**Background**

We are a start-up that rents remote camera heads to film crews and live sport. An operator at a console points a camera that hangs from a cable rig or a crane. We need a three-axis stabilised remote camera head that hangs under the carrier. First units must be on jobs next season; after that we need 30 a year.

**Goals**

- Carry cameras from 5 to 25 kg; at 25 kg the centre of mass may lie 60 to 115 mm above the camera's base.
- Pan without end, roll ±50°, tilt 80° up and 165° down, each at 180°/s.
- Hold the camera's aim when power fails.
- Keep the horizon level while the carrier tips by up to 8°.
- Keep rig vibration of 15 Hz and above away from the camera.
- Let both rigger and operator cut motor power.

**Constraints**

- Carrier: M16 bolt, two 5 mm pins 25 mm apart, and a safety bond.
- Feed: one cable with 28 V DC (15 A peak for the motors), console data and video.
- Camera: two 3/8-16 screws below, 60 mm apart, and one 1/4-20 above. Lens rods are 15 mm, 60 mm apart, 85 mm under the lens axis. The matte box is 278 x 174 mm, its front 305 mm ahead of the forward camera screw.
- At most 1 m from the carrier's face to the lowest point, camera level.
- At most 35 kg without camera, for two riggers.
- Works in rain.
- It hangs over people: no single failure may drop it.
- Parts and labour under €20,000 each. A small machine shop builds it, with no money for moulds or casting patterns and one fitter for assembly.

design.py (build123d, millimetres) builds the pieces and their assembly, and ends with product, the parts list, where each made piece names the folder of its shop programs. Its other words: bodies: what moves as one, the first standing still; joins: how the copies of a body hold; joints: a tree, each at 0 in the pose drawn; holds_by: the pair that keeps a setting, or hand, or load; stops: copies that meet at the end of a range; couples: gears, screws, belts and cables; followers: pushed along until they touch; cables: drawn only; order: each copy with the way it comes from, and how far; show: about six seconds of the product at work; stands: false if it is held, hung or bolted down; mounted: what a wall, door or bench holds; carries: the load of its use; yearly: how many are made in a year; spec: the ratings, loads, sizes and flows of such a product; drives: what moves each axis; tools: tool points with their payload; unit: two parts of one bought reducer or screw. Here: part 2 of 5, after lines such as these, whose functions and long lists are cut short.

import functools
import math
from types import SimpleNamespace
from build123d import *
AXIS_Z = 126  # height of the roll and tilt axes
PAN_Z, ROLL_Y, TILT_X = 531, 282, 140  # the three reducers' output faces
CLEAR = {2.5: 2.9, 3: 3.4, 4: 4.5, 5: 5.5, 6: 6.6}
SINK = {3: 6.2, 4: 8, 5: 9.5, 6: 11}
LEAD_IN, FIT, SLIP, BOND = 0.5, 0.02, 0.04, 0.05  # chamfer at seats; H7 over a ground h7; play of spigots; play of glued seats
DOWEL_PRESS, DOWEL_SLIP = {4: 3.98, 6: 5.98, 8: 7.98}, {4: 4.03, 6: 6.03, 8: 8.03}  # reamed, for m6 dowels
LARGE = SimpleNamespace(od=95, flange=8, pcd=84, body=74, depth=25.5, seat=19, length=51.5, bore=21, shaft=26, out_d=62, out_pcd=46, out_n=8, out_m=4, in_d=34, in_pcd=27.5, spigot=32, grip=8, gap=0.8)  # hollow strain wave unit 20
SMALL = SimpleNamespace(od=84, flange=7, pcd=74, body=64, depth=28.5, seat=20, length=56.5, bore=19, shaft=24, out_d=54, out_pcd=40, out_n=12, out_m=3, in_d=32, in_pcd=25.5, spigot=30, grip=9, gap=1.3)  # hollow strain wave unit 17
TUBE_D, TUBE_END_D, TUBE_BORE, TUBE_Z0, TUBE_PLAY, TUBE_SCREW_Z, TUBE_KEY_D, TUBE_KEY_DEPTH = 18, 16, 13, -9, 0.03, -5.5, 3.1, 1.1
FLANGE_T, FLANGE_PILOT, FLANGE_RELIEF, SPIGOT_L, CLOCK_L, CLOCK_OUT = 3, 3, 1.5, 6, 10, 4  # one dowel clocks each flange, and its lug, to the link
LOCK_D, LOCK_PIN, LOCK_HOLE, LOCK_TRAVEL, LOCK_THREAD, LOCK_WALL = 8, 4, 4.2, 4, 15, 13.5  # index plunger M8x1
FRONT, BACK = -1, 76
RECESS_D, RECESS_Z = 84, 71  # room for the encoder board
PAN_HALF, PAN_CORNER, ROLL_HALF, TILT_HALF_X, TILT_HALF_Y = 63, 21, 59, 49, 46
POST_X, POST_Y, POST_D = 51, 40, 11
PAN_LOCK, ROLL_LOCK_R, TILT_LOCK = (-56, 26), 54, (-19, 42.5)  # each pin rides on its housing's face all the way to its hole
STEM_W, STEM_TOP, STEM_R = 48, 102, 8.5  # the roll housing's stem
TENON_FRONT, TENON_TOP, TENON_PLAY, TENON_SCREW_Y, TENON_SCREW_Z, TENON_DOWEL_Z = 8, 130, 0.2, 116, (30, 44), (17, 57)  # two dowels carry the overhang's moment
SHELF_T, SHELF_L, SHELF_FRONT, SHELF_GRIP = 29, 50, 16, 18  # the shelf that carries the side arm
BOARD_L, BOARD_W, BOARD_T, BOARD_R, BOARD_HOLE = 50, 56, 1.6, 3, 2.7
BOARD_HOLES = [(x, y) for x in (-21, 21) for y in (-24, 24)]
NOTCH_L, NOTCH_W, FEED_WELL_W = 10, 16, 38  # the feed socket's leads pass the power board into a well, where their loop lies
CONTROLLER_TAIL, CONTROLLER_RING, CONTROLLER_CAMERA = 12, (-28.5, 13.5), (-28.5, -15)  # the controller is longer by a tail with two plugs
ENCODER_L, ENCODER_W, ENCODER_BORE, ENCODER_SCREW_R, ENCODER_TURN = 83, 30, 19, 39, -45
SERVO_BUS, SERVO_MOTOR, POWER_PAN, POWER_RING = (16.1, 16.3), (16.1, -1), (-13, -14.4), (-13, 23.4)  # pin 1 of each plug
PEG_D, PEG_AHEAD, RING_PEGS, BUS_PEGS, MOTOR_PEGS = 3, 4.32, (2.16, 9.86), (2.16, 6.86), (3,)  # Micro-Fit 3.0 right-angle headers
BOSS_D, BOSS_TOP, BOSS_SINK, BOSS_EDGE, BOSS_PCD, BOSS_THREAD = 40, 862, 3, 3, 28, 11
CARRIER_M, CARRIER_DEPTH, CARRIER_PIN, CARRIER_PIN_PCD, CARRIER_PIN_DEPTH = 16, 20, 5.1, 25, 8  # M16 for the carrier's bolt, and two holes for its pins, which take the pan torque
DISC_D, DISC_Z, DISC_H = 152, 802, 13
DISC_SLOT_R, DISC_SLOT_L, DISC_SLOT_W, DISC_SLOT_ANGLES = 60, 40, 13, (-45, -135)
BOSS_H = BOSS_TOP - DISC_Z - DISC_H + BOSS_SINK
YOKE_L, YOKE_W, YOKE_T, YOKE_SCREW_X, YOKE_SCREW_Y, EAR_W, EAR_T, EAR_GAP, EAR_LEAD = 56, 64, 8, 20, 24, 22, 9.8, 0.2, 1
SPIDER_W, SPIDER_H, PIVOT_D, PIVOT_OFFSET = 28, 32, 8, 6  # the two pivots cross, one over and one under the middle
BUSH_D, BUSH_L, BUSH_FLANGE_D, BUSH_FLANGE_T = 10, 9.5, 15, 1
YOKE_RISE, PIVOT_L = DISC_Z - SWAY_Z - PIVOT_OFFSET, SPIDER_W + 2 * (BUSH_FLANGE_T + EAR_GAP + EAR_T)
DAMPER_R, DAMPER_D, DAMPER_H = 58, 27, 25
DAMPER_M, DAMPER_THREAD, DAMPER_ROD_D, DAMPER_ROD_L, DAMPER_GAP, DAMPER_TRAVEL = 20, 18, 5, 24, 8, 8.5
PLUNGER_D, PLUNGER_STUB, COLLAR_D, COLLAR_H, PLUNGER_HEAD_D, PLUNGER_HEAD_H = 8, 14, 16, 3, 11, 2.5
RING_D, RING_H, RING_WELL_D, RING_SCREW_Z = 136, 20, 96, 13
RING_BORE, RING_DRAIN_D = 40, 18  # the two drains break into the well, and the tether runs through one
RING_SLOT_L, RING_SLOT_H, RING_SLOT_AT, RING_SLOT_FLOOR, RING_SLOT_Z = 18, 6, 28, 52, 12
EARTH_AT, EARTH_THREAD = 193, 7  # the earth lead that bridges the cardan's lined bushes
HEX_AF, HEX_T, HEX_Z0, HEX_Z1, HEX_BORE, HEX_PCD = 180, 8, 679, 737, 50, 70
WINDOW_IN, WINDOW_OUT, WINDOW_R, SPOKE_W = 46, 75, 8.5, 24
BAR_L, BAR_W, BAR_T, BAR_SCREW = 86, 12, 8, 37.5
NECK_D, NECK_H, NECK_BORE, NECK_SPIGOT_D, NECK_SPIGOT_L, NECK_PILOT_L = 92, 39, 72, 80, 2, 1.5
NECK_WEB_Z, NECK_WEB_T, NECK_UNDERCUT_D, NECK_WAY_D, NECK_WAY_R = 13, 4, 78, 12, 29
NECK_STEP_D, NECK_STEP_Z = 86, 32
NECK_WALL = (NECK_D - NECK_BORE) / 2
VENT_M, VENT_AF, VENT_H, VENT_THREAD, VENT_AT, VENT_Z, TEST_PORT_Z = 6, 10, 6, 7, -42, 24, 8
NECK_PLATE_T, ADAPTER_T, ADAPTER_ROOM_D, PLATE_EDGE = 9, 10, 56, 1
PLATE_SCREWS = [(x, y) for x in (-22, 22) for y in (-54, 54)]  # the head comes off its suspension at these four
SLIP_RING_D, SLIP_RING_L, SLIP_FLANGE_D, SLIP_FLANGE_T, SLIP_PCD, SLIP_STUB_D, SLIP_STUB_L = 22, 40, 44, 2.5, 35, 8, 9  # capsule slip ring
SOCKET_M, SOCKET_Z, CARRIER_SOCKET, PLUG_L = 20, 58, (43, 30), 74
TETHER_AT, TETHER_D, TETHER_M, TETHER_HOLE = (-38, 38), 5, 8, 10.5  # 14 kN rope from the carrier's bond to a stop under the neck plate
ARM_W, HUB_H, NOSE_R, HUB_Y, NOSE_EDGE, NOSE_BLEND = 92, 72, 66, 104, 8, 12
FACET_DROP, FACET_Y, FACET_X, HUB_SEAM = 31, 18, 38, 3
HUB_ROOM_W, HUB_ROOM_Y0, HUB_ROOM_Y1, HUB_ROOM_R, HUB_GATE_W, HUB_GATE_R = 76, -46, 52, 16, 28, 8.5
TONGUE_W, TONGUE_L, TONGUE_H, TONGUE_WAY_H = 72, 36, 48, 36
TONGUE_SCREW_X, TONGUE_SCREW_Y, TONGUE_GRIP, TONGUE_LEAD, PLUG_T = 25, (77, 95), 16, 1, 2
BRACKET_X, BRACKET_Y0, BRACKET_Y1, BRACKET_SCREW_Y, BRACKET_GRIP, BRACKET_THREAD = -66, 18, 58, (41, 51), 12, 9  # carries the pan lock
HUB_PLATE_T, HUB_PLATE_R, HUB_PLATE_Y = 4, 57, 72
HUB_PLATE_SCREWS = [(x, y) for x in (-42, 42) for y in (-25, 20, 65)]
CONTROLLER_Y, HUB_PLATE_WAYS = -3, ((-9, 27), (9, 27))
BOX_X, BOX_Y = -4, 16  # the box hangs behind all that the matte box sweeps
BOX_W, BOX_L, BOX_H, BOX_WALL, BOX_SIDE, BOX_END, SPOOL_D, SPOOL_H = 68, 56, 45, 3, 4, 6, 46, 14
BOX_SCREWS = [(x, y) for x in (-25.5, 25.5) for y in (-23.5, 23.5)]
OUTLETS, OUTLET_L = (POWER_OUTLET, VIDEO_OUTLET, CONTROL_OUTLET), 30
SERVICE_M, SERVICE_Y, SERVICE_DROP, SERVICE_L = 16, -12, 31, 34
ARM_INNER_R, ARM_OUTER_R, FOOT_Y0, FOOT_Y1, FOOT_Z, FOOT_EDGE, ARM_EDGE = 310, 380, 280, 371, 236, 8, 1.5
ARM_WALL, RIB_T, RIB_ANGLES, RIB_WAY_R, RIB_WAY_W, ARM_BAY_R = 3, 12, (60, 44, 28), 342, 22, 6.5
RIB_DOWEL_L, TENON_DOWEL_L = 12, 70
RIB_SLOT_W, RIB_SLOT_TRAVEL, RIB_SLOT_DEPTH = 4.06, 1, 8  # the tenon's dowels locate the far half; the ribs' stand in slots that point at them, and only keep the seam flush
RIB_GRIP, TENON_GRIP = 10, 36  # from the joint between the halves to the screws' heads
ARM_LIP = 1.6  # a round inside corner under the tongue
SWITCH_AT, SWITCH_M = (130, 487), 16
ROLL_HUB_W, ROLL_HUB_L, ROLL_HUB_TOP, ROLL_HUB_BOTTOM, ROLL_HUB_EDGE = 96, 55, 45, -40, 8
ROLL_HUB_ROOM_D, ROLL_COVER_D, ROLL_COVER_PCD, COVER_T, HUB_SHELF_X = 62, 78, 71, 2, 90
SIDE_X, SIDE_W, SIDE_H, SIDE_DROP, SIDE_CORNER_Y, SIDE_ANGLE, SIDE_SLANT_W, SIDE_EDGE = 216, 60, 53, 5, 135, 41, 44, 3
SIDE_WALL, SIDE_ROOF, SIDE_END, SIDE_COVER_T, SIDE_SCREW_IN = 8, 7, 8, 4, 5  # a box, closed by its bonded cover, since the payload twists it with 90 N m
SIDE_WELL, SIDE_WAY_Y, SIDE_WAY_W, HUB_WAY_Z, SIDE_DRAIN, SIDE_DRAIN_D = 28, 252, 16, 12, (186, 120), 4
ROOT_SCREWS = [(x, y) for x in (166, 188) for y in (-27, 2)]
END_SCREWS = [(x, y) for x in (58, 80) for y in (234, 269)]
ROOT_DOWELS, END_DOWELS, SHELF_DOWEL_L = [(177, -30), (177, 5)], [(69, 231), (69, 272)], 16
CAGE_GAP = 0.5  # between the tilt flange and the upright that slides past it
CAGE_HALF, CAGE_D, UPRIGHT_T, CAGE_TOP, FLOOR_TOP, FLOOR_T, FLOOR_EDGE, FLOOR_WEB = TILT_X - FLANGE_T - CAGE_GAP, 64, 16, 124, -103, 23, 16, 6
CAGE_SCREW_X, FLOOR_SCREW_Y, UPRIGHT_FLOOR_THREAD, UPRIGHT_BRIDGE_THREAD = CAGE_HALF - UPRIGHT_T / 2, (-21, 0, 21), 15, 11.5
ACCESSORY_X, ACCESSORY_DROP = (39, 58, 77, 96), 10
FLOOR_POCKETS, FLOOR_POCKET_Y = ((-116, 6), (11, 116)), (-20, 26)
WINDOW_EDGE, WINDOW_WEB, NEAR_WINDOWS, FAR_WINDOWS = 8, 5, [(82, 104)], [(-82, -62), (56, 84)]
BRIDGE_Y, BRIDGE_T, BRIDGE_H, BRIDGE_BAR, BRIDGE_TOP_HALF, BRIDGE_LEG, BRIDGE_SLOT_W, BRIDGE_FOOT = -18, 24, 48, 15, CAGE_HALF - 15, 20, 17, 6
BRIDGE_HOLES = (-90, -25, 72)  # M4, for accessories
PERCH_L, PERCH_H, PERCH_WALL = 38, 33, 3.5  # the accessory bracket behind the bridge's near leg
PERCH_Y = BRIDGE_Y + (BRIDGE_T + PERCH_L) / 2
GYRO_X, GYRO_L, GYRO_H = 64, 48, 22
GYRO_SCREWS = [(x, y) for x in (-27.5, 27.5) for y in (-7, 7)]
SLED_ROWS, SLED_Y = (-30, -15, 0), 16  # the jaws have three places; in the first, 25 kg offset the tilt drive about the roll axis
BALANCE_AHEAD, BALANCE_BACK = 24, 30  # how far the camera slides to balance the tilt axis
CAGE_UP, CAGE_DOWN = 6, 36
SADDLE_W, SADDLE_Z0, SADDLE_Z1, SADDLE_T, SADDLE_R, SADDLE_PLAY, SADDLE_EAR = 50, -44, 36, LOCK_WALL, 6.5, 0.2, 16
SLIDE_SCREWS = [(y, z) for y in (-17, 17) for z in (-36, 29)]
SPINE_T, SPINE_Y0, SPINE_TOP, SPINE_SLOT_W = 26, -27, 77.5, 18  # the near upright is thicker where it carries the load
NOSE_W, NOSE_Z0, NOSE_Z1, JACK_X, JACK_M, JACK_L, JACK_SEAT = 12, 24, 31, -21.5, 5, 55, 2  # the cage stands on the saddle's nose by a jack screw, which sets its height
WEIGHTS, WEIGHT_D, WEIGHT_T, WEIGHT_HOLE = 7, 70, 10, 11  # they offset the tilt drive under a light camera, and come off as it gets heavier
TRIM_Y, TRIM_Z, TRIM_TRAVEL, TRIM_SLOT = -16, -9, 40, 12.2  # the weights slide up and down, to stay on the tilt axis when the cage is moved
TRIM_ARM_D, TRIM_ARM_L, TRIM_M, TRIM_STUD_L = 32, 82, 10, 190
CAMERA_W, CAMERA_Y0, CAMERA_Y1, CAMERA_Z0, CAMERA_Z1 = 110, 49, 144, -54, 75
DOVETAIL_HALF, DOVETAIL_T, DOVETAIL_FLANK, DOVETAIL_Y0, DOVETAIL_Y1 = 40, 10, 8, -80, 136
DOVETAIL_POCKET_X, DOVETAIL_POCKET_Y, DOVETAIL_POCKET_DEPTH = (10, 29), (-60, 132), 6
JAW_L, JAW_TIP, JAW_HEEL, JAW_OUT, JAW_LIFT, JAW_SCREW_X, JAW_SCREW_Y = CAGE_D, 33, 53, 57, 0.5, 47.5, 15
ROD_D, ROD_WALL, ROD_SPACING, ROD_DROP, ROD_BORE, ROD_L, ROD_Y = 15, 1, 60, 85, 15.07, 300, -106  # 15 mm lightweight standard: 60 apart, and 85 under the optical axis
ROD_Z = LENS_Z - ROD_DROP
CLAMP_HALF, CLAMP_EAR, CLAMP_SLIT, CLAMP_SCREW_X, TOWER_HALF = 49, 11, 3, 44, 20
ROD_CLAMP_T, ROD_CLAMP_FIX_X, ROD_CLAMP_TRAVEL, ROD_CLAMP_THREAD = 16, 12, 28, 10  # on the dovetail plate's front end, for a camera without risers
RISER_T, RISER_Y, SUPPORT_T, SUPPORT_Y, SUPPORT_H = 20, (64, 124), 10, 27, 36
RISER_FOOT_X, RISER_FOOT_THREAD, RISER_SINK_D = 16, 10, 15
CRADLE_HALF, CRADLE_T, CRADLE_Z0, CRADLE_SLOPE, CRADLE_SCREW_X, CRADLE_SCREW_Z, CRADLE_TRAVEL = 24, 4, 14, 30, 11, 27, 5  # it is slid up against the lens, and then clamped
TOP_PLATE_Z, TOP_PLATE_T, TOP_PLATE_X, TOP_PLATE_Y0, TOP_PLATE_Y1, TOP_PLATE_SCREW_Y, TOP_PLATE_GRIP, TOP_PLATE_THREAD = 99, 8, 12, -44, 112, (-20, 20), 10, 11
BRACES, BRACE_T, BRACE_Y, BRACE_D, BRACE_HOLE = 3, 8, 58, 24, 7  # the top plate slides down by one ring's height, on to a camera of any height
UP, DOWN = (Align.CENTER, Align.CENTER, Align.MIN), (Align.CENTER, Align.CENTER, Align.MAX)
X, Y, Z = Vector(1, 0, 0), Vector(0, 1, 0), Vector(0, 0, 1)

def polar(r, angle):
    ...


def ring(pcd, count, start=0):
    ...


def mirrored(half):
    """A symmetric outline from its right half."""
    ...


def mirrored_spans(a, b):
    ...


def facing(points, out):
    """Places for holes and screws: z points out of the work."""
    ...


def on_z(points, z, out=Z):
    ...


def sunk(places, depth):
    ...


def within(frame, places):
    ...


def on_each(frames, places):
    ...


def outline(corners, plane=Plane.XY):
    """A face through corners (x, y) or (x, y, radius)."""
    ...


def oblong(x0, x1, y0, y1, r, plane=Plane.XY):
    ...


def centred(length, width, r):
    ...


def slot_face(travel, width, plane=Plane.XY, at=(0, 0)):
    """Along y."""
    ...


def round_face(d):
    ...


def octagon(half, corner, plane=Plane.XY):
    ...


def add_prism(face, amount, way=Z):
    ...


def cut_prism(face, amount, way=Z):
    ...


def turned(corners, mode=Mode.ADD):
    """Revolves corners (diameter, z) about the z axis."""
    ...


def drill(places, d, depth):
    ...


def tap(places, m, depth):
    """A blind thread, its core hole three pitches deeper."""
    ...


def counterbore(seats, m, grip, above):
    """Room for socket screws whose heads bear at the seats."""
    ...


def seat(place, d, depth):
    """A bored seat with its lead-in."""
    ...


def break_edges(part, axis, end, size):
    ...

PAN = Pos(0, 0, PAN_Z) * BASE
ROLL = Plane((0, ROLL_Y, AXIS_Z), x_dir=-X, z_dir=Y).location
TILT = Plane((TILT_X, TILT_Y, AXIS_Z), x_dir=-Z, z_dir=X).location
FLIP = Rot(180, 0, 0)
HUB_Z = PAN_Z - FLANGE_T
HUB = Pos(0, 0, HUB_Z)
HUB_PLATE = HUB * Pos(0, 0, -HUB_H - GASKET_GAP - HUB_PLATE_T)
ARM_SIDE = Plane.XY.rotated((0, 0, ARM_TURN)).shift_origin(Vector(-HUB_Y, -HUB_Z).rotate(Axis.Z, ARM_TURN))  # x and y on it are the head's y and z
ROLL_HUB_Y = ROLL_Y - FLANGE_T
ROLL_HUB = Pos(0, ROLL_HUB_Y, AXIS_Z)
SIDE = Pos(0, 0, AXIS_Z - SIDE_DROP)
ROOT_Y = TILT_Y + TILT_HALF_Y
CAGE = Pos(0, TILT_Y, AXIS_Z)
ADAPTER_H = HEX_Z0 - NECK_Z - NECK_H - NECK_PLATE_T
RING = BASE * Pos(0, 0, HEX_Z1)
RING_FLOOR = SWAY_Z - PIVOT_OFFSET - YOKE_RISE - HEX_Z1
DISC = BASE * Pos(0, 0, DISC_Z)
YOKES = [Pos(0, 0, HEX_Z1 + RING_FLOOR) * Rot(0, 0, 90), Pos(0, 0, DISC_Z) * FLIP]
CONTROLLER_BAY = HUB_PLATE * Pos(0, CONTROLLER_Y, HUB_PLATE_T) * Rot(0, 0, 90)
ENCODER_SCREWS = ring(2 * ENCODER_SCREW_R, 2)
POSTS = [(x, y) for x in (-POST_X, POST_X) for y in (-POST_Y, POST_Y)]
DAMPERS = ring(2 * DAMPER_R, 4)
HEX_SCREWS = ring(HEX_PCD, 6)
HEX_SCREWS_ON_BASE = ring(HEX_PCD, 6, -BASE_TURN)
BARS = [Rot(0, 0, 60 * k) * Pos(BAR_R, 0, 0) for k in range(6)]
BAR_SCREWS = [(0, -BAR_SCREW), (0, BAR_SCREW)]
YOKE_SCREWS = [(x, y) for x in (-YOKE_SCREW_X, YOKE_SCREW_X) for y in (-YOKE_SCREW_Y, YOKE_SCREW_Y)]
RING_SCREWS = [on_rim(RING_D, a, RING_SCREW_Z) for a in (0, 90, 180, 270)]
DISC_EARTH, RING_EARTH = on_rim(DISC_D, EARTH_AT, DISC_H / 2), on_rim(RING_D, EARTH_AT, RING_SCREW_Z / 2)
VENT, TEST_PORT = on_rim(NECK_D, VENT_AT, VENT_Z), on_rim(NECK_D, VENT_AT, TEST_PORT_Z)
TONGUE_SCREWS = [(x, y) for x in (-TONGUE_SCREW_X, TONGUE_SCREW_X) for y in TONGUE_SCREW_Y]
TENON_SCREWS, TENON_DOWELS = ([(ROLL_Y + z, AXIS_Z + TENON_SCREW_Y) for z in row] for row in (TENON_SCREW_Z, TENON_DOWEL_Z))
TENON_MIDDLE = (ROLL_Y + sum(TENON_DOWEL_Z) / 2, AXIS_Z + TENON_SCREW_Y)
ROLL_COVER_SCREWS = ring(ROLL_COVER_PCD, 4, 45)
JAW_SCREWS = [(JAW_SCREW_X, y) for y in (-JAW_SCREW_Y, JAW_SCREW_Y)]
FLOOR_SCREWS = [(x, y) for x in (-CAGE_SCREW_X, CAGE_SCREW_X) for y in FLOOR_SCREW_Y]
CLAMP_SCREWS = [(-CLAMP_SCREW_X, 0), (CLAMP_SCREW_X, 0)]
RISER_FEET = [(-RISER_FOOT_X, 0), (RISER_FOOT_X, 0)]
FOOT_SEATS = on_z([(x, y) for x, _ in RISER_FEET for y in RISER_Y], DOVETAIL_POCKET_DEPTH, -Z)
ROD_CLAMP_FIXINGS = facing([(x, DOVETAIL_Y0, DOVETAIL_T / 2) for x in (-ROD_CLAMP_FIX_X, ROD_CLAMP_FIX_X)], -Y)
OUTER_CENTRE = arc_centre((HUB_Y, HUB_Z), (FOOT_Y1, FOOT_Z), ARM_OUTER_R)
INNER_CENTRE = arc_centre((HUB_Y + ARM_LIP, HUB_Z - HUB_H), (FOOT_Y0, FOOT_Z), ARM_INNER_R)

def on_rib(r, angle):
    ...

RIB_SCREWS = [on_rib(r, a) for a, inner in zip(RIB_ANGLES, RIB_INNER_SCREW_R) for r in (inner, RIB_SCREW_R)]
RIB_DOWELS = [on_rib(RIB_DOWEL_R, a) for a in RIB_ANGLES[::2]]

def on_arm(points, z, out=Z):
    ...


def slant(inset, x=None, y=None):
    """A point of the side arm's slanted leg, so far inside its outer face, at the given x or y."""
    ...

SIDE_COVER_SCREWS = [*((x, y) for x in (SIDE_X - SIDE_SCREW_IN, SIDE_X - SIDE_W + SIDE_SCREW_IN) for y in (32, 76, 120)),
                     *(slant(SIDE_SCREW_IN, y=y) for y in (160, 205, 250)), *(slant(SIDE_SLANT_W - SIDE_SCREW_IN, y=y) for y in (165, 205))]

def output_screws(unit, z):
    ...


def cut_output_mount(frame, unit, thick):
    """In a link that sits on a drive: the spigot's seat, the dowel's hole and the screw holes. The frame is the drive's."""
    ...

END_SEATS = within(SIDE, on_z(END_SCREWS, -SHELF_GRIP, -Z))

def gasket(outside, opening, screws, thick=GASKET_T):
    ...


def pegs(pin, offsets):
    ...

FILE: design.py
def board(peg_holes=(), notch=False, tail=0):
    with BuildPart() as card:
        with BuildSketch():
            with Locations((-tail / 2, 0)):
                RectangleRounded(BOARD_L + tail, BOARD_W, BOARD_R)
            if notch:
                with Locations((BOARD_L / 2, 0)):
                    RectangleRounded(2 * NOTCH_L, NOTCH_W, BOARD_R, mode=Mode.SUBTRACT)
        extrude(amount=BOARD_T)
        drill(on_z(BOARD_HOLES, BOARD_T), BOARD_HOLE, BOARD_T)
        if peg_holes:
            drill(on_z(peg_holes, BOARD_T), PEG_D, BOARD_T)
    return card.part


def make_servo_board():
    return board([*pegs(SERVO_BUS, BUS_PEGS), *pegs(SERVO_MOTOR, MOTOR_PEGS)])


def make_power_board():
    return board([*pegs(POWER_PAN, BUS_PEGS), *pegs(POWER_RING, RING_PEGS)], notch=True)


def make_controller_board():
    return board(tail=CONTROLLER_TAIL)


def make_lens_board():
    return board()


def make_encoder_board():
    with BuildPart() as card:
        with BuildSketch():
            Circle(ENCODER_L / 2)
            Rectangle(2 * ENCODER_L, ENCODER_W, mode=Mode.INTERSECT)
            Circle(ENCODER_BORE / 2, mode=Mode.SUBTRACT)
            with Locations(*ENCODER_SCREWS):
                Circle(BOARD_HOLE / 2, mode=Mode.SUBTRACT)
        extrude(amount=BOARD_T)
    return card.part


# ================================================================ Suspension
BOSS_HOLES = on_z(ring(BOSS_PCD, 4, 45), 0, -Z)
BOSS_SEATS = sunk(BOSS_HOLES, 6.2)
CARRIER_PINS = on_z(ring(CARRIER_PIN_PCD, 2), BOSS_H)


def make_top_boss():
    d = BOSS_D - SLIP
    with BuildPart() as boss:
        turned([(0, 0), (d - 2 * LEAD_IN, 0), (d, LEAD_IN), (d, BOSS_H - BOSS_EDGE), (d - 2 * BOSS_EDGE, BOSS_H), (0, BOSS_H)])
        tap([Pos(0, 0, BOSS_H)], CARRIER_M, CARRIER_DEPTH)
        drill(CARRIER_PINS, CARRIER_PIN, CARRIER_PIN_DEPTH)
        tap(BOSS_HOLES, 6, BOSS_THREAD)
    return boss.part


def make_top_disc():
    with BuildPart() as disc:
        Cylinder(DISC_D / 2, DISC_H, align=UP)
        chamfer(disc.edges().filter_by(GeomType.CIRCLE), PLATE_EDGE)
        seat(Pos(0, 0, DISC_H), BOSS_D, BOSS_SINK)
        counterbore(BOSS_SEATS, 6, DISC_H, 7)
        drill(within(DISC.inverse() * YOKES[1], on_z(YOKE_SCREWS, 0)), 6, DISC_H)
        drill(on_z(DAMPERS, DISC_H), DAMPER_M, DISC_H)  # M20x1
        drill(on_z([CARRIER_SOCKET], DISC_H), SOCKET_M, DISC_H)  # M20x1
        drill(on_z([TETHER_AT], DISC_H), TETHER_M + 0.4, DISC_H)
        tap([DISC_EARTH], 4, EARTH_THREAD)
        for angle in DISC_SLOT_ANGLES:
            cut_prism(slot_face(DISC_SLOT_L - DISC_SLOT_W, DISC_SLOT_W, Plane.XY.rotated((0, 0, angle)), (DISC_SLOT_R, 0)), DISC_H)
    return disc.part


PIVOTS = [Plane((way * PIVOT_L / 2, 0, YOKE_RISE), x_dir=Y, z_dir=X * way).location for way in (-1, 1)]  # on the ears' outer faces


def make_yoke():
    inner, top = PIVOT_L / 2 - EAR_T, YOKE_RISE + EAR_W / 2
    with BuildPart() as yoke:
        add_prism(centred(YOKE_L, YOKE_W, 8), YOKE_T)
        for x in (inner, -inner - EAR_T):
            add_prism(outline(mirrored([(EAR_W / 2, YOKE_T), (EAR_W / 2, top - 5), (EAR_W / 2 - 5, top)]), Plane.YZ.offset(x)), EAR_T, X)
        cut_prism(outline(mirrored([(inner, top - EAR_LEAD), (inner + EAR_LEAD, top)]), Plane.XZ.offset(-EAR_W / 2)), EAR_W, -Y)
        drill(PIVOTS, PIVOT_D, EAR_T)
        drill(on_z(YOKE_SCREWS, YOKE_T), CLEAR[6], YOKE_T)
    return yoke.part


def make_spider():
    with BuildPart() as spider:
        Box(SPIDER_W, SPIDER_W, SPIDER_H)
        for end in (0, -1):
            break_edges(spider, Axis.Z, end, EAR_LEAD)
        for along, z in ((X, PIVOT_OFFSET), (Y, -PIVOT_OFFSET)):
            for out in (along, -along):
                seat(facing([out * SPIDER_W / 2 + Z * z], out)[0], BUSH_D, SPIDER_W)
    return spider.part


def make_damper_plunger():
    top, stub = DISC_Z - DAMPER_H - DAMPER_GAP - HEX_Z1 - RING_H, PLUNGER_D - SLIP
    with BuildPart() as plunger:
        turned([(0, -PLUNGER_STUB), (stub - 1, -PLUNGER_STUB), (stub, LEAD_IN - PLUNGER_STUB), (stub, 0), (COLLAR_D, 0), (COLLAR_D, COLLAR_H), (PLUNGER_D, COLLAR_H), (PLUNGER_D, top - PLUNGER_HEAD_H),
                (PLUNGER_HEAD_D, top - PLUNGER_HEAD_H), (PLUNGER_HEAD_D, top - LEAD_IN), (PLUNGER_HEAD_D - 2 * LEAD_IN, top), (0, top)])
    return plunger.part


def make_damper_ring():
    with BuildPart() as hoop:
        Cylinder(RING_D / 2, RING_H, align=UP)
        break_edges(hoop, Axis.Z, -1, 2)
        drill([Pos(0, 0, RING_H)], RING_WELL_D, RING_H - RING_FLOOR)
        drill(on_z(HEX_SCREWS_ON_BASE, RING_FLOOR), 6, RING_FLOOR)
        drill(within(RING.inverse() * YOKES[0], on_z(YOKE_SCREWS, 0)), 6, RING_FLOOR)
        drill([Pos(0, 0, RING_FLOOR)], RING_BORE, RING_FLOOR)
        drill(on_z([TETHER_AT, tuple(-Vector(TETHER_AT))[:2]], RING_H), RING_DRAIN_D, RING_H)
        drill(on_z(DAMPERS, RING_H), PLUNGER_D, RING_H)
        drill(RING_SCREWS, 4, RING_D / 2 - DAMPER_R)
        tap([RING_EARTH], 4, EARTH_THREAD)
        for angle in (0, 90, 180, 270):
            with BuildSketch(Plane((*polar(RING_SLOT_FLOOR, angle), RING_SLOT_Z), x_dir=(*polar(1, angle + 90), 0), z_dir=(*polar(1, angle), 0))):
                with Locations((-RING_SLOT_AT, 0), (RING_SLOT_AT, 0)):
                    SlotOverall(RING_SLOT_L, RING_SLOT_H)
            extrude(amount=RING_D / 2, mode=Mode.SUBTRACT)
    return hoop.part


def make_isolator_plate():
    with BuildPart() as plate:
        add_prism(outline([tuple(Vector(HEX_AF / 2, y).rotate(Axis.Z, 60 * k))[:2] for k in range(6) for y in (-BAR_L / 2, BAR_L / 2)]), HEX_T)
        seat(FLIP, HEX_BORE, HEX_T)
        corners = [(x, way * (x - SPOKE_W) / math.sqrt(3), WINDOW_R) for x, way in ((WINDOW_IN, -1), (WINDOW_OUT, -1), (WINDOW_OUT, 1), (WINDOW_IN, 1))]
        for k in range(6):
            cut_prism(outline(corners, Plane.XY.rotated((0, 0, 60 * k))), HEX_T)
        drill(on_z(HEX_SCREWS, HEX_T), CLEAR[6], HEX_T)
        drill(on_each(BARS, on_z(BAR_SCREWS, HEX_T)), CLEAR[5], HEX_T)
    return plate.part


def make_adapter():
    with BuildPart() as adapter:
        add_prism(octagon(PAN_HALF, PAN_CORNER), ADAPTER_T)
        break_edges(adapter, Axis.Z, 0, PLATE_EDGE)
        Cylinder(NECK_D / 2, ADAPTER_H, align=UP)
        Cylinder((HEX_BORE - 2 * SLIP) / 2, ADAPTER_H + 3, align=UP)
        Cylinder(NECK_SPIGOT_D / 2 - SLIP, NECK_SPIGOT_L, align=DOWN)
        for end in (0, -1):
            break_edges(adapter, Axis.Z, end, LEAD_IN)
        drill([Pos(0, 0, -NECK_SPIGOT_L) * FLIP], ADAPTER_ROOM_D, NECK_SPIGOT_L + ADAPTER_H - 4)
        tap(on_z(HEX_SCREWS_ON_BASE, ADAPTER_H), 6, 12)
        drill(on_z(POSTS, ADAPTER_T), SINK[6], ADAPTER_T)
        drill(on_z([TETHER_AT], ADAPTER_T), TETHER_HOLE, ADAPTER_T)
        drill(on_z(PLATE_SCREWS, ADAPTER_T), 6, ADAPTER_T)
    return adapter.part


def make_neck_plate():
    with BuildPart() as plate:
        add_prism(octagon(PAN_HALF, PAN_CORNER), NECK_PLATE_T)
        for end in (0, -1):
            break_edges(plate, Axis.Z, end, PLATE_EDGE)
        for face in (FLIP, Pos(0, 0, NECK_PLATE_T)):
            seat(face, NECK_SPIGOT_D, NECK_PLATE_T)
        drill(on_z([*POSTS, *PLATE_SCREWS], NECK_PLATE_T), CLEAR[6], NECK_PLATE_T)
        drill(on_z([TETHER_AT], NECK_PLATE_T), TETHER_HOLE, NECK_PLATE_T)
    return plate.part


NECK_WAYS = on_z(ring(2 * NECK_WAY_R, 2), NECK_WEB_Z + NECK_WEB_T)
SLIP_RING_SCREWS = ring(SLIP_PCD, 3, 90)
SLIP_RING_HOLES = on_z(SLIP_RING_SCREWS, NECK_WEB_Z + NECK_WEB_T)


def make_neck():
    top, pilot, spigot, web = NECK_H + NECK_SPIGOT_L, RECESS_D - 0.2, NECK_SPIGOT_D - 2 * SLIP, NECK_WEB_Z + NECK_WEB_T
    with BuildPart() as neck:
        turned([(NECK_UNDERCUT_D, -NECK_PILOT_L), (pilot - 1, -NECK_PILOT_L), (pilot, LEAD_IN - NECK_PILOT_L), (pilot, 0), (NECK_D, 0), (NECK_D, NECK_STEP_Z - 1), (NECK_D - 2, NECK_STEP_Z),
                (NECK_STEP_D, NECK_STEP_Z), (NECK_STEP_D, NECK_H), (spigot, NECK_H), (spigot, top - LEAD_IN), (spigot - 1, top),
                (NECK_BORE, top), (NECK_BORE, web), (SLIP_RING_D + 0.2, web), (SLIP_RING_D + 0.2, NECK_WEB_Z), (NECK_UNDERCUT_D, NECK_WEB_Z)])
        drill(NECK_WAYS, NECK_WAY_D, NECK_WEB_T)
        drill(SLIP_RING_HOLES, 3, NECK_WEB_T)
        drill([VENT], VENT_M, NECK_WALL + 1)  # M6x0.75, right through into the bore
        drill([TEST_PORT], 4, NECK_WALL)  # for the leak test of the sealed head
    return neck.part


def make_post():
    with BuildPart() as post:
        turned([(CLEAR[6], 0), (POST_D, 0), (POST_D, NECK_H), (CLEAR[6], NECK_H)])
    return post.part


# ================================================================ Hub and curved arm
def facet(way):
    """The plane of the facet at the hub's front top corner, on the side x = way."""
    half = ARM_W / 2
    a, b, c = Vector(way * half, -math.sqrt(NOSE_R**2 - half**2), -FACET_DROP), Vector(way * half, FACET_Y, 0), Vector(way * FACET_X, -math.sqrt(NOSE_R**2 - FACET_X**2), 0)
    return Plane(a, z_dir=(b - a).cross(c - a) * way)


BRACKET_SEATS = facing([(-ARM_W / 2 - BRACKET_GRIP, y, -5) for y in BRACKET_SCREW_Y], -X)
TONGUE_SEATS = on_z(TONGUE_SCREWS, TONGUE_H + TONGUE_GRIP - HUB_H)


def make_hub():
    half, under = ARM_W / 2, Plane.XY.offset(-HUB_H)
    with BuildPart() as hub:
        Cylinder(NOSE_R, HUB_H, align=DOWN)
        break_edges(hub, Axis.Z, 0, NOSE_EDGE)
        with BuildSketch() as plan:
            Circle(NOSE_R)
            Rectangle(ARM_W, 4 * NOSE_R, mode=Mode.INTERSECT)
            fillet(plan.vertices().group_by(Axis.Y)[0], NOSE_BLEND)
        extrude(amount=-HUB_H, mode=Mode.INTERSECT)
        add_prism(outline(mirrored([(half, 0), (half, HUB_Y - HUB_SEAM), (half - HUB_SEAM, HUB_Y)]), under), HUB_H)
        for way in (-1, 1):
            split(bisect_by=facet(way), keep=Keep.BOTTOM)
        cut_prism(oblong(-HUB_ROOM_W / 2, HUB_ROOM_W / 2, HUB_ROOM_Y0, HUB_ROOM_Y1, HUB_ROOM_R, under), HUB_H - LARGE.grip)
        cut_prism(oblong(-TONGUE_W / 2 - 0.1, TONGUE_W / 2 + 0.1, HUB_Y - TONGUE_L - 8, HUB_Y + 20, 6.5, under), TONGUE_H)
        cut_prism(outline(mirrored([(TONGUE_W / 2 + 0.1 + TONGUE_LEAD, -HUB_H), (TONGUE_W / 2 + 0.1, TONGUE_LEAD - HUB_H)]), Plane.XZ.offset(-HUB_Y)), HUB_Y - HUB_PLATE_Y - 5, -Y)
        cut_prism(oblong(-HUB_GATE_W / 2, HUB_GATE_W / 2, 0, HUB_Y - LARGE.grip, HUB_GATE_R, under), HUB_H - LARGE.grip)
        cut_output_mount(HUB.inverse() * PAN, LARGE, LARGE.grip)
        counterbore(TONGUE_SEATS, 6, TONGUE_GRIP, HUB_H)
        tap(on_z(HUB_PLATE_SCREWS, -HUB_H, -Z), 3, 7)
        tap(sunk(BRACKET_SEATS, BRACKET_GRIP), 4, BRACKET_THREAD)
    return hub.part


def make_lock_bracket():
    with BuildPart() as bracket:
        add_prism(outline([(-ARM_W / 2, BRACKET_Y0), (-ARM_W / 2, BRACKET_Y1), (BRACKET_X, BRACKET_Y1, 3), (BRACKET_X, BRACKET_Y0, 8)]), LOCK_WALL, -Z)
        drill(on_z([PAN_LOCK], 0), LOCK_D, LOCK_WALL)  # M8x1
        counterbore(BRACKET_SEATS, 4, BRACKET_GRIP, BRACKET_GRIP)
    return bracket.part


BOX_SEATS = on_z([(BOX_X + x, BOX_Y + y) for x, y in BOX_SCREWS], HUB_PLATE_T)
HUB_PLATE_HOLES = [*on_z(HUB_PLATE_SCREWS, HUB_PLATE_T), *BOX_SEATS]
CONTROLLER_HOLES = within(HUB_PLATE.inverse() * CONTROLLER_BAY, on_z(BOARD_HOLES, 0))

def hub_plate_outline():
    with BuildSketch() as face:
        Circle(HUB_PLATE_R)
        Rectangle(ARM_W, 4 * HUB_PLATE_R, mode=Mode.INTERSECT)
        Rectangle(ARM_W, HUB_PLATE_Y, align=(Align.CENTER, Align.MIN))
    return face.sketch


def make_hub_plate():
    with BuildPart() as plate:
        add_prism(hub_plate_outline(), HUB_PLATE_T)
        drill(on_z(HUB_PLATE_WAYS, HUB_PLATE_T), TUBE_BORE, HUB_PLATE_T)
        drill(HUB_PLATE_HOLES, CLEAR[3], HUB_PLATE_T)
        drill(CONTROLLER_HOLES, 2.5, HUB_PLATE_T)
    return plate.part


def make_hub_gasket():
    return gasket(hub_plate_outline(), oblong(-HUB_ROOM_W / 2, HUB_ROOM_W / 2, HUB_ROOM_Y0, HUB_Y - TONGUE_L, HUB_ROOM_R), HUB_PLATE_SCREWS)


SERVICE = facing([(-BOX_W / 2, SERVICE_Y, -SERVICE_DROP)], -X)


def outlet_place(outlet):
    return facing([(outlet.x, BOX_L / 2, -outlet.drop)], Y)[0]


def box_outlines():
    return centred(BOX_W, BOX_L, 3), centred(BOX_W - 2 * BOX_SIDE, BOX_L - 2 * BOX_END, 12)


def make_equipment_box():
    outside, room = box_outlines()
    with BuildPart() as box:
        add_prism(outside, BOX_H, -Z)
        Cylinder(SPOOL_D / 2, BOX_H + SPOOL_H, align=DOWN)
        break_edges(box, Axis.Z, 0, 2)
        cut_prism(room, BOX_H - BOX_WALL, -Z)
        drill([Location()], SPOOL_D - 2 * BOX_WALL, BOX_H + SPOOL_H - BOX_WALL)
        tap(on_z(BOX_SCREWS, 0), 3, 7)
        for outlet in OUTLETS:
            drill([outlet_place(outlet)], outlet.m, 2 * BOX_END)  # pitch 1
        drill(SERVICE, SERVICE_M, SERVICE_M)  # M16x1
    return box.part


def make_box_gasket():
    return gasket(*box_outlines(), BOX_SCREWS)


@functools.cache
def arm_shell():
    """Half of the curved box arm, open at z = 0, with its ribs, its tongue and the socket for the roll housing's tenon."""
    half, low, sole = ARM_W / 2, HUB_Z - HUB_H, FOOT_Z - FOOT_EDGE
    with BuildPart() as arm:
        with BuildSketch(ARM_SIDE) as side:
            with BuildLine():
                RadiusArc((HUB_Y, HUB_Z), (FOOT_Y1, FOOT_Z), ARM_OUTER_R)
                Polyline((FOOT_Y1, FOOT_Z), (FOOT_Y1 - FOOT_EDGE, sole), (FOOT_Y0 + FOOT_EDGE, sole), (FOOT_Y0, FOOT_Z))
                RadiusArc((HUB_Y + ARM_LIP, low), (FOOT_Y0, FOOT_Z), ARM_INNER_R)
                Polyline((HUB_Y + ARM_LIP, low), (HUB_Y, low), (HUB_Y, HUB_Z))
            make_face()
            fillet(side.vertices().sort_by_distance((HUB_Y + ARM_LIP, low, 0))[0], ARM_BAY_R)
        extrude(amount=half, dir=Z)
        for centre, radius, out in ((OUTER_CENTRE, ARM_OUTER_R, 1), (INNER_CENTRE, ARM_INNER_R, -1)):
            edge = outline([(radius - out * 2 * ARM_EDGE, half + ARM_EDGE), (radius + out * ARM_EDGE, half + ARM_EDGE), (radius + out * ARM_EDGE, half - 2 * ARM_EDGE)], Plane(ARM_SIDE.from_local_coords(centre), x_dir=ARM_SIDE.x_dir, z_dir=-ARM_SIDE.y_dir))
            revolve(edge, Axis(ARM_SIDE.from_local_coords(centre), Z), 90, mode=Mode.SUBTRACT)
        across = Plane(ARM_SIDE.origin, x_dir=ARM_SIDE.y_dir, z_dir=ARM_SIDE.x_dir)
        cut_prism(outline([(sole - 1, half - FOOT_EDGE - 1), (FOOT_Z + 1, half + 1), (sole - 1, half + 1)], across), 2 * FOOT_Y1, ARM_SIDE.x_dir)
        add_prism(oblong(HUB_Y - TONGUE_L, HUB_Y, low, low + TONGUE_H, 0, ARM_SIDE), TONGUE_W / 2)
        with BuildSketch(ARM_SIDE) as bays:
            with Locations(OUTER_CENTRE):
                Circle(ARM_OUTER_R - ARM_WALL)
            with Locations(INNER_CENTRE):
                Circle(ARM_INNER_R + ARM_WALL, mode=Mode.SUBTRACT)
            with Locations((HUB_Y + 2 * ARM_WALL, AXIS_Z + TENON_TOP + ARM_WALL)):
                Rectangle(ARM_OUTER_R, ARM_OUTER_R, align=Align.MIN, mode=Mode.INTERSECT)
            for angle in RIB_ANGLES:
                with Locations(on_rib(RIB_WAY_R, angle)):
                    Rectangle(2 * HUB_H, RIB_T, rotation=angle, mode=Mode.SUBTRACT)
            fillet(bays.vertices(), ARM_BAY_R)
        extrude(amount=half - ARM_WALL, dir=Z, mode=Mode.SUBTRACT)
        with BuildSketch(ARM_SIDE):
            for angle in RIB_ANGLES:
                with Locations(on_rib(RIB_WAY_R, angle)):
                    Rectangle(RIB_WAY_W, 2 * RIB_T, rotation=angle)
            with Locations((HUB_Y - TONGUE_L / 2, low + TONGUE_H / 2 + 3)):
                Rectangle(2 * TONGUE_L, TONGUE_WAY_H - 6)
        extrude(amount=HUB_GATE_W / 2, dir=Z, mode=Mode.SUBTRACT)
        cut_prism(oblong(ROLL_Y + TENON_FRONT - TENON_PLAY, ROLL_Y + BACK + TENON_PLAY, sole - 20, AXIS_Z + TENON_TOP + 12, 6.5, ARM_SIDE), STEM_W / 2)
        tap(within(ARM_SIDE.location, facing([(y, low + TONGUE_H, TONGUE_SCREW_X) for y in TONGUE_SCREW_Y], Y)), 6, 16)
    return arm.part


def make_near_arm_half():
    with BuildPart() as arm:
        add(arm_shell())
        tap(on_arm(RIB_SCREWS, 0, -Z), 4, 11)
        tap(on_arm(TENON_SCREWS, STEM_W / 2, -Z), 6, 12)
        drill(on_arm(RIB_DOWELS, 0, -Z), DOWEL_PRESS[4], RIB_DOWEL_L / 2)
        drill(on_arm(TENON_DOWELS, STEM_W / 2, -Z), DOWEL_PRESS[8], (TENON_DOWEL_L - STEM_W) / 2)
        drill(on_arm([SWITCH_AT], ARM_W / 2), SWITCH_M, ARM_WALL)  # M16x1
    return arm.part


def make_far_arm_half():
    with BuildPart() as arm:
        add(arm_shell())
        counterbore(on_arm(RIB_SCREWS, RIB_GRIP), 4, RIB_GRIP, ARM_W)
        counterbore(on_arm(TENON_SCREWS, TENON_GRIP), 6, TENON_GRIP - STEM_W / 2, ARM_W)
        for pin in on_arm(RIB_DOWELS, 0):
            along = on_arm([TENON_MIDDLE], 0)[0].position - pin.position
            cut_prism(slot_face(RIB_SLOT_TRAVEL, RIB_SLOT_W, Plane(pin.position, x_dir=along.cross(Z), z_dir=Z)), RIB_SLOT_DEPTH)
        drill(on_arm(TENON_DOWELS, STEM_W / 2, -Z), DOWEL_SLIP[8], (TENON_DOWEL_L - STEM_W) / 2 + 2)
        mirror(about=Plane.XY, mode=Mode.REPLACE)
    return arm.part


# ================================================================ Roll hub and side arm
ACROSS = Plane.XZ  # x to the side, y up, normal toward the lens


def make_roll_hub():
    half, edge, shelf = ROLL_HUB_W / 2, ROLL_HUB_EDGE, -SIDE_DROP
    with BuildPart() as hub:
        add_prism(outline([(edge - half, ROLL_HUB_BOTTOM), (half, ROLL_HUB_BOTTOM), (HUB_SHELF_X, shelf - SHELF_T), (HUB_SHELF_X, shelf), (half, shelf), (half, ROLL_HUB_TOP),
                           (edge - half, ROLL_HUB_TOP), (-half, ROLL_HUB_TOP - edge), (-half, ROLL_HUB_BOTTOM + edge)], ACROSS), ROLL_HUB_L, -Y)
        add_prism(outline(mirrored([(30, ROLL_HUB_BOTTOM + 1), (30, ROLL_HUB_BOTTOM), (10, ROLL_HUB_BOTTOM, 8.5), (10, -ROLL_LOCK_R - 10, 8)]), ACROSS), LOCK_WALL, -Y)
        front = ACROSS.offset(ROLL_HUB_L).location
        drill([front], ROLL_HUB_ROOM_D, ROLL_HUB_L - LARGE.grip)
        cut_output_mount(ROLL_HUB.inverse() * ROLL, LARGE, LARGE.grip)
        tap(within(front, on_z(ROLL_COVER_SCREWS, 0)), 3, 7)
        counterbore(within(ROLL_HUB.inverse(), END_SEATS), 6, SHELF_GRIP, SHELF_T)
        drill(within(ROLL_HUB.inverse() * SIDE, on_z(END_DOWELS, 0)), DOWEL_SLIP[6], SHELF_DOWEL_L / 2 + 2)
        drill(facing([(half, SIDE_WAY_Y - ROLL_HUB_Y, HUB_WAY_Z)], X), SIDE_WAY_W, 28)
        drill(facing([(0, 0, -ROLL_LOCK_R)], Y), LOCK_D, LOCK_WALL)  # M8x1
    return hub.part


def make_roll_hub_cover():
    with BuildPart() as cover:
        Cylinder(ROLL_COVER_D / 2, COVER_T, align=UP)
        drill(on_z(ROLL_COVER_SCREWS, COVER_T), CLEAR[3], COVER_T)
    return cover.part


def make_roll_hub_gasket():
    return gasket(round_face(ROLL_COVER_D), round_face(ROLL_HUB_ROOM_D), ROLL_COVER_SCREWS)


def make_side_arm():
    inner, end = SIDE_X - SIDE_W, ROLL_HUB_W / 2
    near, far, start, stop = ROLL_HUB_Y - ROLL_HUB_L, ROLL_HUB_Y, ROOT_Y + SHELF_L + SIDE_END, HUB_SHELF_X + SIDE_END
    with BuildPart() as arm:
        add_prism(outline([(SIDE_X, ROOT_Y), (SIDE_X, SIDE_CORNER_Y, 25), (*slant(0, y=far), 15), (end, far), (end, near), (*slant(SIDE_SLANT_W, y=near), 15), (*slant(SIDE_SLANT_W, x=inner), 40), (inner, ROOT_Y)]), SIDE_H)
        top = arm.faces().sort_by(Axis.Z)[-1].edges()
        chamfer([e for e in top if e.center().Y > ROOT_Y + 1 and e.center().X > end + 1], SIDE_EDGE)
        out, inside, across = SIDE_X - SIDE_WALL, inner + SIDE_WALL, SIDE_SLANT_W - SIDE_WALL
        cut_prism(outline([(out, start, 8.5), (*slant(SIDE_WALL, x=out), 25 - SIDE_WALL), (*slant(SIDE_WALL, x=stop), 8.5), (*slant(across, x=stop), 8.5), (*slant(across, x=inside), 40 + SIDE_WALL), (inside, start, 8.5)]), SIDE_H - SIDE_ROOF)
        cut_prism(oblong(SIDE_X - 22, SIDE_X - 3, ROOT_Y - 10, ROOT_Y + 16, 6.5), SIDE_WELL)  # the cables pass over the shelves to their holes
        cut_prism(oblong(SIDE_X - 22, out, ROOT_Y - 10, start + 20, 0), SIDE_WELL)
        front, back = SIDE_WAY_Y - SIDE_WAY_W / 2, SIDE_WAY_Y + SIDE_WAY_W / 2
        cut_prism(outline([(end - 10, front), (HUB_SHELF_X, front, 5), (stop, front - SIDE_END), (stop, near), slant(SIDE_WALL, y=near), (*slant(SIDE_WALL, y=back), 8.5), (end - 10, back)]), SIDE_WELL)
        tap(on_z([*ROOT_SCREWS, *END_SCREWS], 0, -Z), 6, 14)
        drill(on_z([*ROOT_DOWELS, *END_DOWELS], 0, -Z), DOWEL_PRESS[6], SHELF_DOWEL_L / 2)
        tap(on_z(SIDE_COVER_SCREWS, 0, -Z), 3, 8)
    return arm.part


SIDE_COVER_HOLES = on_z(SIDE_COVER_SCREWS, SIDE_COVER_T)


def make_side_arm_cover():
    """The fourth wall of the side arm's box, with its drain."""
    start, stop, inner = ROOT_Y + SHELF_L + 0.5, HUB_SHELF_X + 0.5, SIDE_X - SIDE_W
    with BuildPart() as cover:
        add_prism(outline([(SIDE_X, start), (SIDE_X, SIDE_CORNER_Y, 25), slant(0, x=stop + 6), (stop, slant(0, x=stop + 6)[1]), slant(SIDE_SLANT_W, x=stop), (*slant(SIDE_SLANT_W, x=inner), 40), (inner, start)]), SIDE_COVER_T)
        drill(SIDE_COVER_HOLES, CLEAR[3], SIDE_COVER_T)
        drill(on_z([SIDE_DRAIN], SIDE_COVER_T), SIDE_DRAIN_D, SIDE_COVER_T)
    return cover.part


# ================================================================ Cage
def upright_ends(way):
    x = -way * UPRIGHT_T / 2
    return on_z([(x, y) for y in FLOOR_SCREW_Y], FLOOR_TOP, -Z), on_z([(x, y) for y in (BRIDGE_Y, PERCH_Y)[:1 + (way > 0)]], CAGE_TOP)


def upright(way, windows):
    """Its outer face lies at x = 0, and it stands on the side x = way; windows are pockets in the face that looks to -x."""
    x0, x1 = sorted((0, -way * UPRIGHT_T))
    add_prism(oblong(x0, x1, -CAGE_D / 2, CAGE_D / 2, 0, Plane.XY.offset(FLOOR_TOP)), CAGE_TOP - FLOOR_TOP)
    for z0, z1 in windows:
        cut_prism(oblong(WINDOW_EDGE - CAGE_D / 2, CAGE_D / 2 - WINDOW_EDGE, z0, z1, 6.5, Plane.YZ.offset(x0)), UPRIGHT_T - WINDOW_WEB, X)
    foot, head = upright_ends(way)
    tap(foot, 6, UPRIGHT_FLOOR_THREAD)
    tap(head, 6, UPRIGHT_BRIDGE_THREAD)


NEAR_UPRIGHT, FAR_UPRIGHT = CAGE * Pos(CAGE_HALF, 0, 0), CAGE * Pos(-CAGE_HALF, 0, 0)
TOP_PLATE_SEATS = facing([(UPRIGHT_T - TOP_PLATE_GRIP, y, TOP_PLATE_Z + TOP_PLATE_T / 2) for y in TOP_PLATE_SCREW_Y], -X)


SADDLE_FACE = Plane.YZ.offset(CAGE_GAP - SADDLE_T)  # where the upright is clamped on it
SLIDE_SEATS = facing([(-SPINE_T, y, z) for y, z in SLIDE_SCREWS], -X)
JACK = NEAR_UPRIGHT * Pos(JACK_X, 0, NOSE_Z1 - JACK_SEAT + JACK_L)
EAR_Y, EAR_Z0, EAR_Z1 = TILT_LOCK[1] + SADDLE_EAR / 2, -TILT_LOCK[0] - SADDLE_EAR / 2, -TILT_LOCK[0] + SADDLE_EAR / 2


def make_tilt_saddle():
    """On the tilt flange, let into the near upright; its ear carries the lock."""
    drive, half = NEAR_UPRIGHT.inverse() * TILT, SADDLE_W / 2
    with BuildPart() as saddle:
        add_prism(outline([(-half, SADDLE_Z0, SADDLE_R), (half, SADDLE_Z0, SADDLE_R), (half, EAR_Z0, 5.5), (EAR_Y, EAR_Z0, SADDLE_R), (EAR_Y, EAR_Z1, SADDLE_R), (half, EAR_Z1, 5.5),
                           (half, SADDLE_Z1, 3), (-half, SADDLE_Z1, SADDLE_R)], SADDLE_FACE), SADDLE_T, X)
        add_prism(oblong(-NOSE_W / 2, NOSE_W / 2, NOSE_Z0, NOSE_Z1, 2, SADDLE_FACE), SPINE_T - SADDLE_T + CAGE_GAP, -X)
        cut_output_mount(drive, SMALL, SADDLE_T)
        drill(within(drive, output_screws(SMALL, -FLANGE_T - SADDLE_T)), SINK[3], SADDLE_T - SMALL.grip)
        drill(within(drive, on_z([TILT_LOCK], -FLANGE_T)), LOCK_D, SADDLE_T)  # M8x1
        drill(facing([(CAGE_GAP, y, z) for y, z in SLIDE_SCREWS], X), 6, SADDLE_T)
        drill(on_z([(JACK_X, 0)], NOSE_Z1), JACK_M + 0.2, JACK_SEAT)
    return saddle.part


def make_near_upright():
    half, travel, lead = (SADDLE_W + SADDLE_PLAY) / 2, CAGE_UP + CAGE_DOWN, (CAGE_DOWN - CAGE_UP) / 2
    with BuildPart() as post:
        upright(1, NEAR_WINDOWS)
        add_prism(oblong(-SPINE_T, -UPRIGHT_T, SPINE_Y0, CAGE_D / 2, 0, Plane.XY.offset(FLOOR_TOP)), SPINE_TOP - FLOOR_TOP)
        cut_prism(oblong(-half, half, SADDLE_Z0 - CAGE_UP, SADDLE_Z1 + CAGE_DOWN + 0.5, SADDLE_R, SADDLE_FACE), SADDLE_T, X)
        cut_prism(oblong(0, CAGE_D, EAR_Z0 - CAGE_UP - 6, SADDLE_Z1 + CAGE_DOWN + 0.5, 0, SADDLE_FACE), SADDLE_T, X)
        cut_prism(oblong(-SPINE_SLOT_W / 2, SPINE_SLOT_W / 2, -CAGE_UP - SPINE_SLOT_W / 2, NOSE_Z1 + CAGE_DOWN, 3.5, SADDLE_FACE), SPINE_T, -X)  # for the leads and the saddle's nose
        for y, z in SLIDE_SCREWS:
            cut_prism(slot_face(travel, CLEAR[6], SADDLE_FACE, (y, z + lead)), SPINE_T, -X)
        drill(on_z([(JACK_X, 0)], SPINE_TOP), JACK_M, SPINE_TOP - NOSE_Z1 - CAGE_DOWN)
    return post.part


def make_far_upright():
    with BuildPart() as post:
        upright(-1, FAR_WINDOWS)
        cut_prism(slot_face(2 * TRIM_TRAVEL, TRIM_SLOT, Plane.YZ, (TRIM_Y, TRIM_Z)), UPRIGHT_T, X)
        for y in TOP_PLATE_SCREW_Y:
            middle = (y, TOP_PLATE_Z + TOP_PLATE_T / 2 - BRACE_T / 2 + 1)
            cut_prism(slot_face(BRACE_T, CLEAR[4], Plane.YZ, middle), UPRIGHT_T, X)
            cut_prism(slot_face(BRACE_T, SINK[4], Plane.YZ, middle), UPRIGHT_T - TOP_PLATE_GRIP, X)
    return post.part


def make_trim_arm():
    with BuildPart() as arm:
        turned([(TRIM_M + 0.5, 0), (TRIM_ARM_D, 0), (TRIM_ARM_D, TRIM_ARM_L), (TRIM_M + 0.5, TRIM_ARM_L)])
    return arm.part


def make_counterweight():
    with BuildPart() as weight:
        Cylinder(WEIGHT_D / 2, WEIGHT_T, align=UP)
        Hole(WEIGHT_HOLE / 2)
    return weight.part


FLOOR_SEATS = on_z(FLOOR_SCREWS, FLOOR_EDGE - FLOOR_T, -Z)


def make_cage_floor():
    with BuildPart() as floor:
        add_prism(outline(mirrored([(CAGE_HALF - FLOOR_EDGE, -FLOOR_T), (CAGE_HALF, FLOOR_EDGE - FLOOR_T), (CAGE_HALF, 0)]), ACROSS.offset(-CAGE_D / 2)), CAGE_D, -Y)
        for span in FLOOR_POCKETS:
            cut_prism(oblong(*span, *FLOOR_POCKET_Y, 6.5, Plane.XY.offset(-FLOOR_T)), FLOOR_T - FLOOR_WEB)
        drill(on_z([(row, 0) for row in SLED_ROWS], 0), 6, FLOOR_WEB)  # for the safety screw
        counterbore(FLOOR_SEATS, 6, FLOOR_T, FLOOR_T)
        drill(on_z([(row + x, y) for row in SLED_ROWS for x, y in mirrored(JAW_SCREWS)], 0), CLEAR[5], FLOOR_WEB)
        drill(facing([(x, -CAGE_D / 2, -ACCESSORY_DROP) for x in ACCESSORY_X], -Y), 6, CAGE_D / 2)
    return floor.part


BRIDGE_SEATS = on_z([(-CAGE_SCREW_X, 0), (CAGE_SCREW_X, 0)], BRIDGE_FOOT)


def make_bridge():
    foot = CAGE_HALF - BRIDGE_LEG
    with BuildPart() as bridge:
        add_prism(outline(mirrored([(foot - 7, BRIDGE_H - BRIDGE_BAR, 6.5), (foot, 0), (CAGE_HALF, 0), (BRIDGE_TOP_HALF, BRIDGE_H)]), ACROSS.offset(-BRIDGE_T / 2)), BRIDGE_T, -Y)
        for x0, x1 in mirrored_spans(BRIDGE_TOP_HALF, CAGE_HALF + 10):
            cut_prism(oblong(x0, x1, -BRIDGE_SLOT_W / 2, BRIDGE_SLOT_W / 2, 5.5, Plane.XY.offset(BRIDGE_FOOT)), BRIDGE_H)
        drill(BRIDGE_SEATS, CLEAR[6], BRIDGE_FOOT)
        tap(on_z([(GYRO_X + x, y) for x, y in GYRO_SCREWS], BRIDGE_H), 3, 7)
        tap(facing([(x, -BRIDGE_T / 2, BRIDGE_H - BRIDGE_BAR / 2) for x in BRIDGE_HOLES], -Y), 4, 8)
    return bridge.part


def make_accessory_bracket():
    """It stands beside the bridge's leg, and has its slope."""
    back, top = CAGE_HALF - BRIDGE_LEG, CAGE_HALF - (CAGE_HALF - BRIDGE_TOP_HALF) * PERCH_H / BRIDGE_H
    with BuildPart() as bracket:
        add_prism(outline([(back, 0), (CAGE_HALF, 0), (top, PERCH_H), (back, PERCH_H)], ACROSS.offset(-PERCH_L / 2)), PERCH_L, -Y)
        cut_prism(oblong(BRIDGE_TOP_HALF, CAGE_HALF + 10, PERCH_WALL - PERCH_L / 2, PERCH_L / 2 - PERCH_WALL, 5.5, Plane.XY.offset(BRIDGE_FOOT)), PERCH_H)
        drill(BRIDGE_SEATS[1:], CLEAR[6], BRIDGE_FOOT)
        drill(facing([(back, 0, (PERCH_H + BRIDGE_FOOT) / 2)], -X), 6, BRIDGE_LEG / 2)
    return bracket.part


def make_dovetail_plate():
    """The safety screw stands in its slot, so that it cannot slide out when the jaws are eased."""
    with BuildPart() as plate:
        add_prism(oblong(-DOVETAIL_HALF, DOVETAIL_HALF, DOVETAIL_Y0, DOVETAIL_Y1, 0), DOVETAIL_T)
        chamfer(plate.faces().sort_by(Axis.Z)[-1].edges().filter_by(Axis.Y), DOVETAIL_FLANK)
        cut_prism(slot_face(BALANCE_AHEAD + BALANCE_BACK, 7, at=(0, (BALANCE_AHEAD - BALANCE_BACK) / 2 - SLED_Y)), DOVETAIL_T)
        for span in mirrored_spans(*DOVETAIL_POCKET_X):
            cut_prism(oblong(*span, *DOVETAIL_POCKET_Y, 6.5), DOVETAIL_POCKET_DEPTH)
        drill(on_z([(0, y) for y in RISER_Y], DOVETAIL_T), 10, DOVETAIL_T)
        drill(FOOT_SEATS, CLEAR[5], DOVETAIL_T)
        tap(ROD_CLAMP_FIXINGS, 5, ROD_CLAMP_THREAD)
    return plate.part


JAW_SEATS = on_z(JAW_SCREWS, -FLOOR_WEB, -Z)


def make_jaw():
    """It stands on its heel, so that its screws, from under the floor, draw the flank down on the dovetail."""
    flank = DOVETAIL_HALF + DOVETAIL_T - DOVETAIL_FLANK
    with BuildPart() as jaw:
        add_prism(outline([(JAW_TIP, DOVETAIL_T), (JAW_TIP, flank - JAW_TIP), (flank - JAW_LIFT, JAW_LIFT), (JAW_HEEL, JAW_LIFT), (JAW_HEEL, 0), (JAW_OUT, 0), (JAW_OUT, DOVETAIL_T)], ACROSS.offset(-JAW_L / 2)), JAW_L, -Y)
        drill(on_z(JAW_SCREWS, DOVETAIL_T), 5, DOVETAIL_T)
    return jaw.part


def rod_clamp(thick, low, high, screws):
    """Two split clamps under a tower; the origin lies between the rods."""
    add_prism(outline(mirrored([(CLAMP_HALF, low, 1.5), (CLAMP_HALF, CLAMP_EAR, 1.5), (TOWER_HALF, CLAMP_EAR, 6.5), (TOWER_HALF, high)]), ACROSS.offset(-thick / 2)), thick, -Y)
    for out in (Y, -Y):
        for place in facing([out * thick / 2 + X * way * ROD_SPACING / 2 for way in (-1, 1)], out):
            seat(place, ROD_BORE, thick)
    for x0, x1 in mirrored_spans(ROD_SPACING / 2, CLAMP_HALF):
        cut_prism(oblong(x0, x1, -CLAMP_SLIT / 2, CLAMP_SLIT / 2, 0, ACROSS.offset(-thick / 2)), thick, -Y)
    drill(screws, CLEAR[4], abs(screws[0].position.Z))
    drill(screws, 4, CLAMP_EAR - low)


RISER_LOW, RISER_HIGH = FLOOR_TOP + DOVETAIL_T - ROD_Z, CAMERA_Z0 - ROD_Z
RISER_SEATS, SUPPORT_SEATS = on_z(CLAMP_SCREWS, RISER_LOW, -Z), on_z(CLAMP_SCREWS, CLAMP_EAR)  # the risers' screws are worked from below, beside the dovetail plate
ROD_CLAMP_SEATS = on_z(CLAMP_SCREWS, -CLAMP_EAR, -Z)
CRADLE_SCREWS = [(-CRADLE_SCREW_X, CRADLE_SCREW_Z), (CRADLE_SCREW_X, CRADLE_SCREW_Z)]
SLIT_ENDS = [(way * (ROD_SPACING + ROD_D - 3) / 2, 0, 0) for way in (-1, 1)]


def make_riser():
    with BuildPart() as riser:
        rod_clamp(RISER_T, RISER_LOW, RISER_HIGH, RISER_SEATS)
        drill([Pos(0, 0, RISER_HIGH)], 10, DOVETAIL_T)
        drill([Pos(0, 0, RISER_HIGH - DOVETAIL_T)], RISER_SINK_D, RISER_HIGH - RISER_LOW)
        tap(on_z(RISER_FEET, RISER_LOW, -Z), 5, RISER_FOOT_THREAD)
    return riser.part
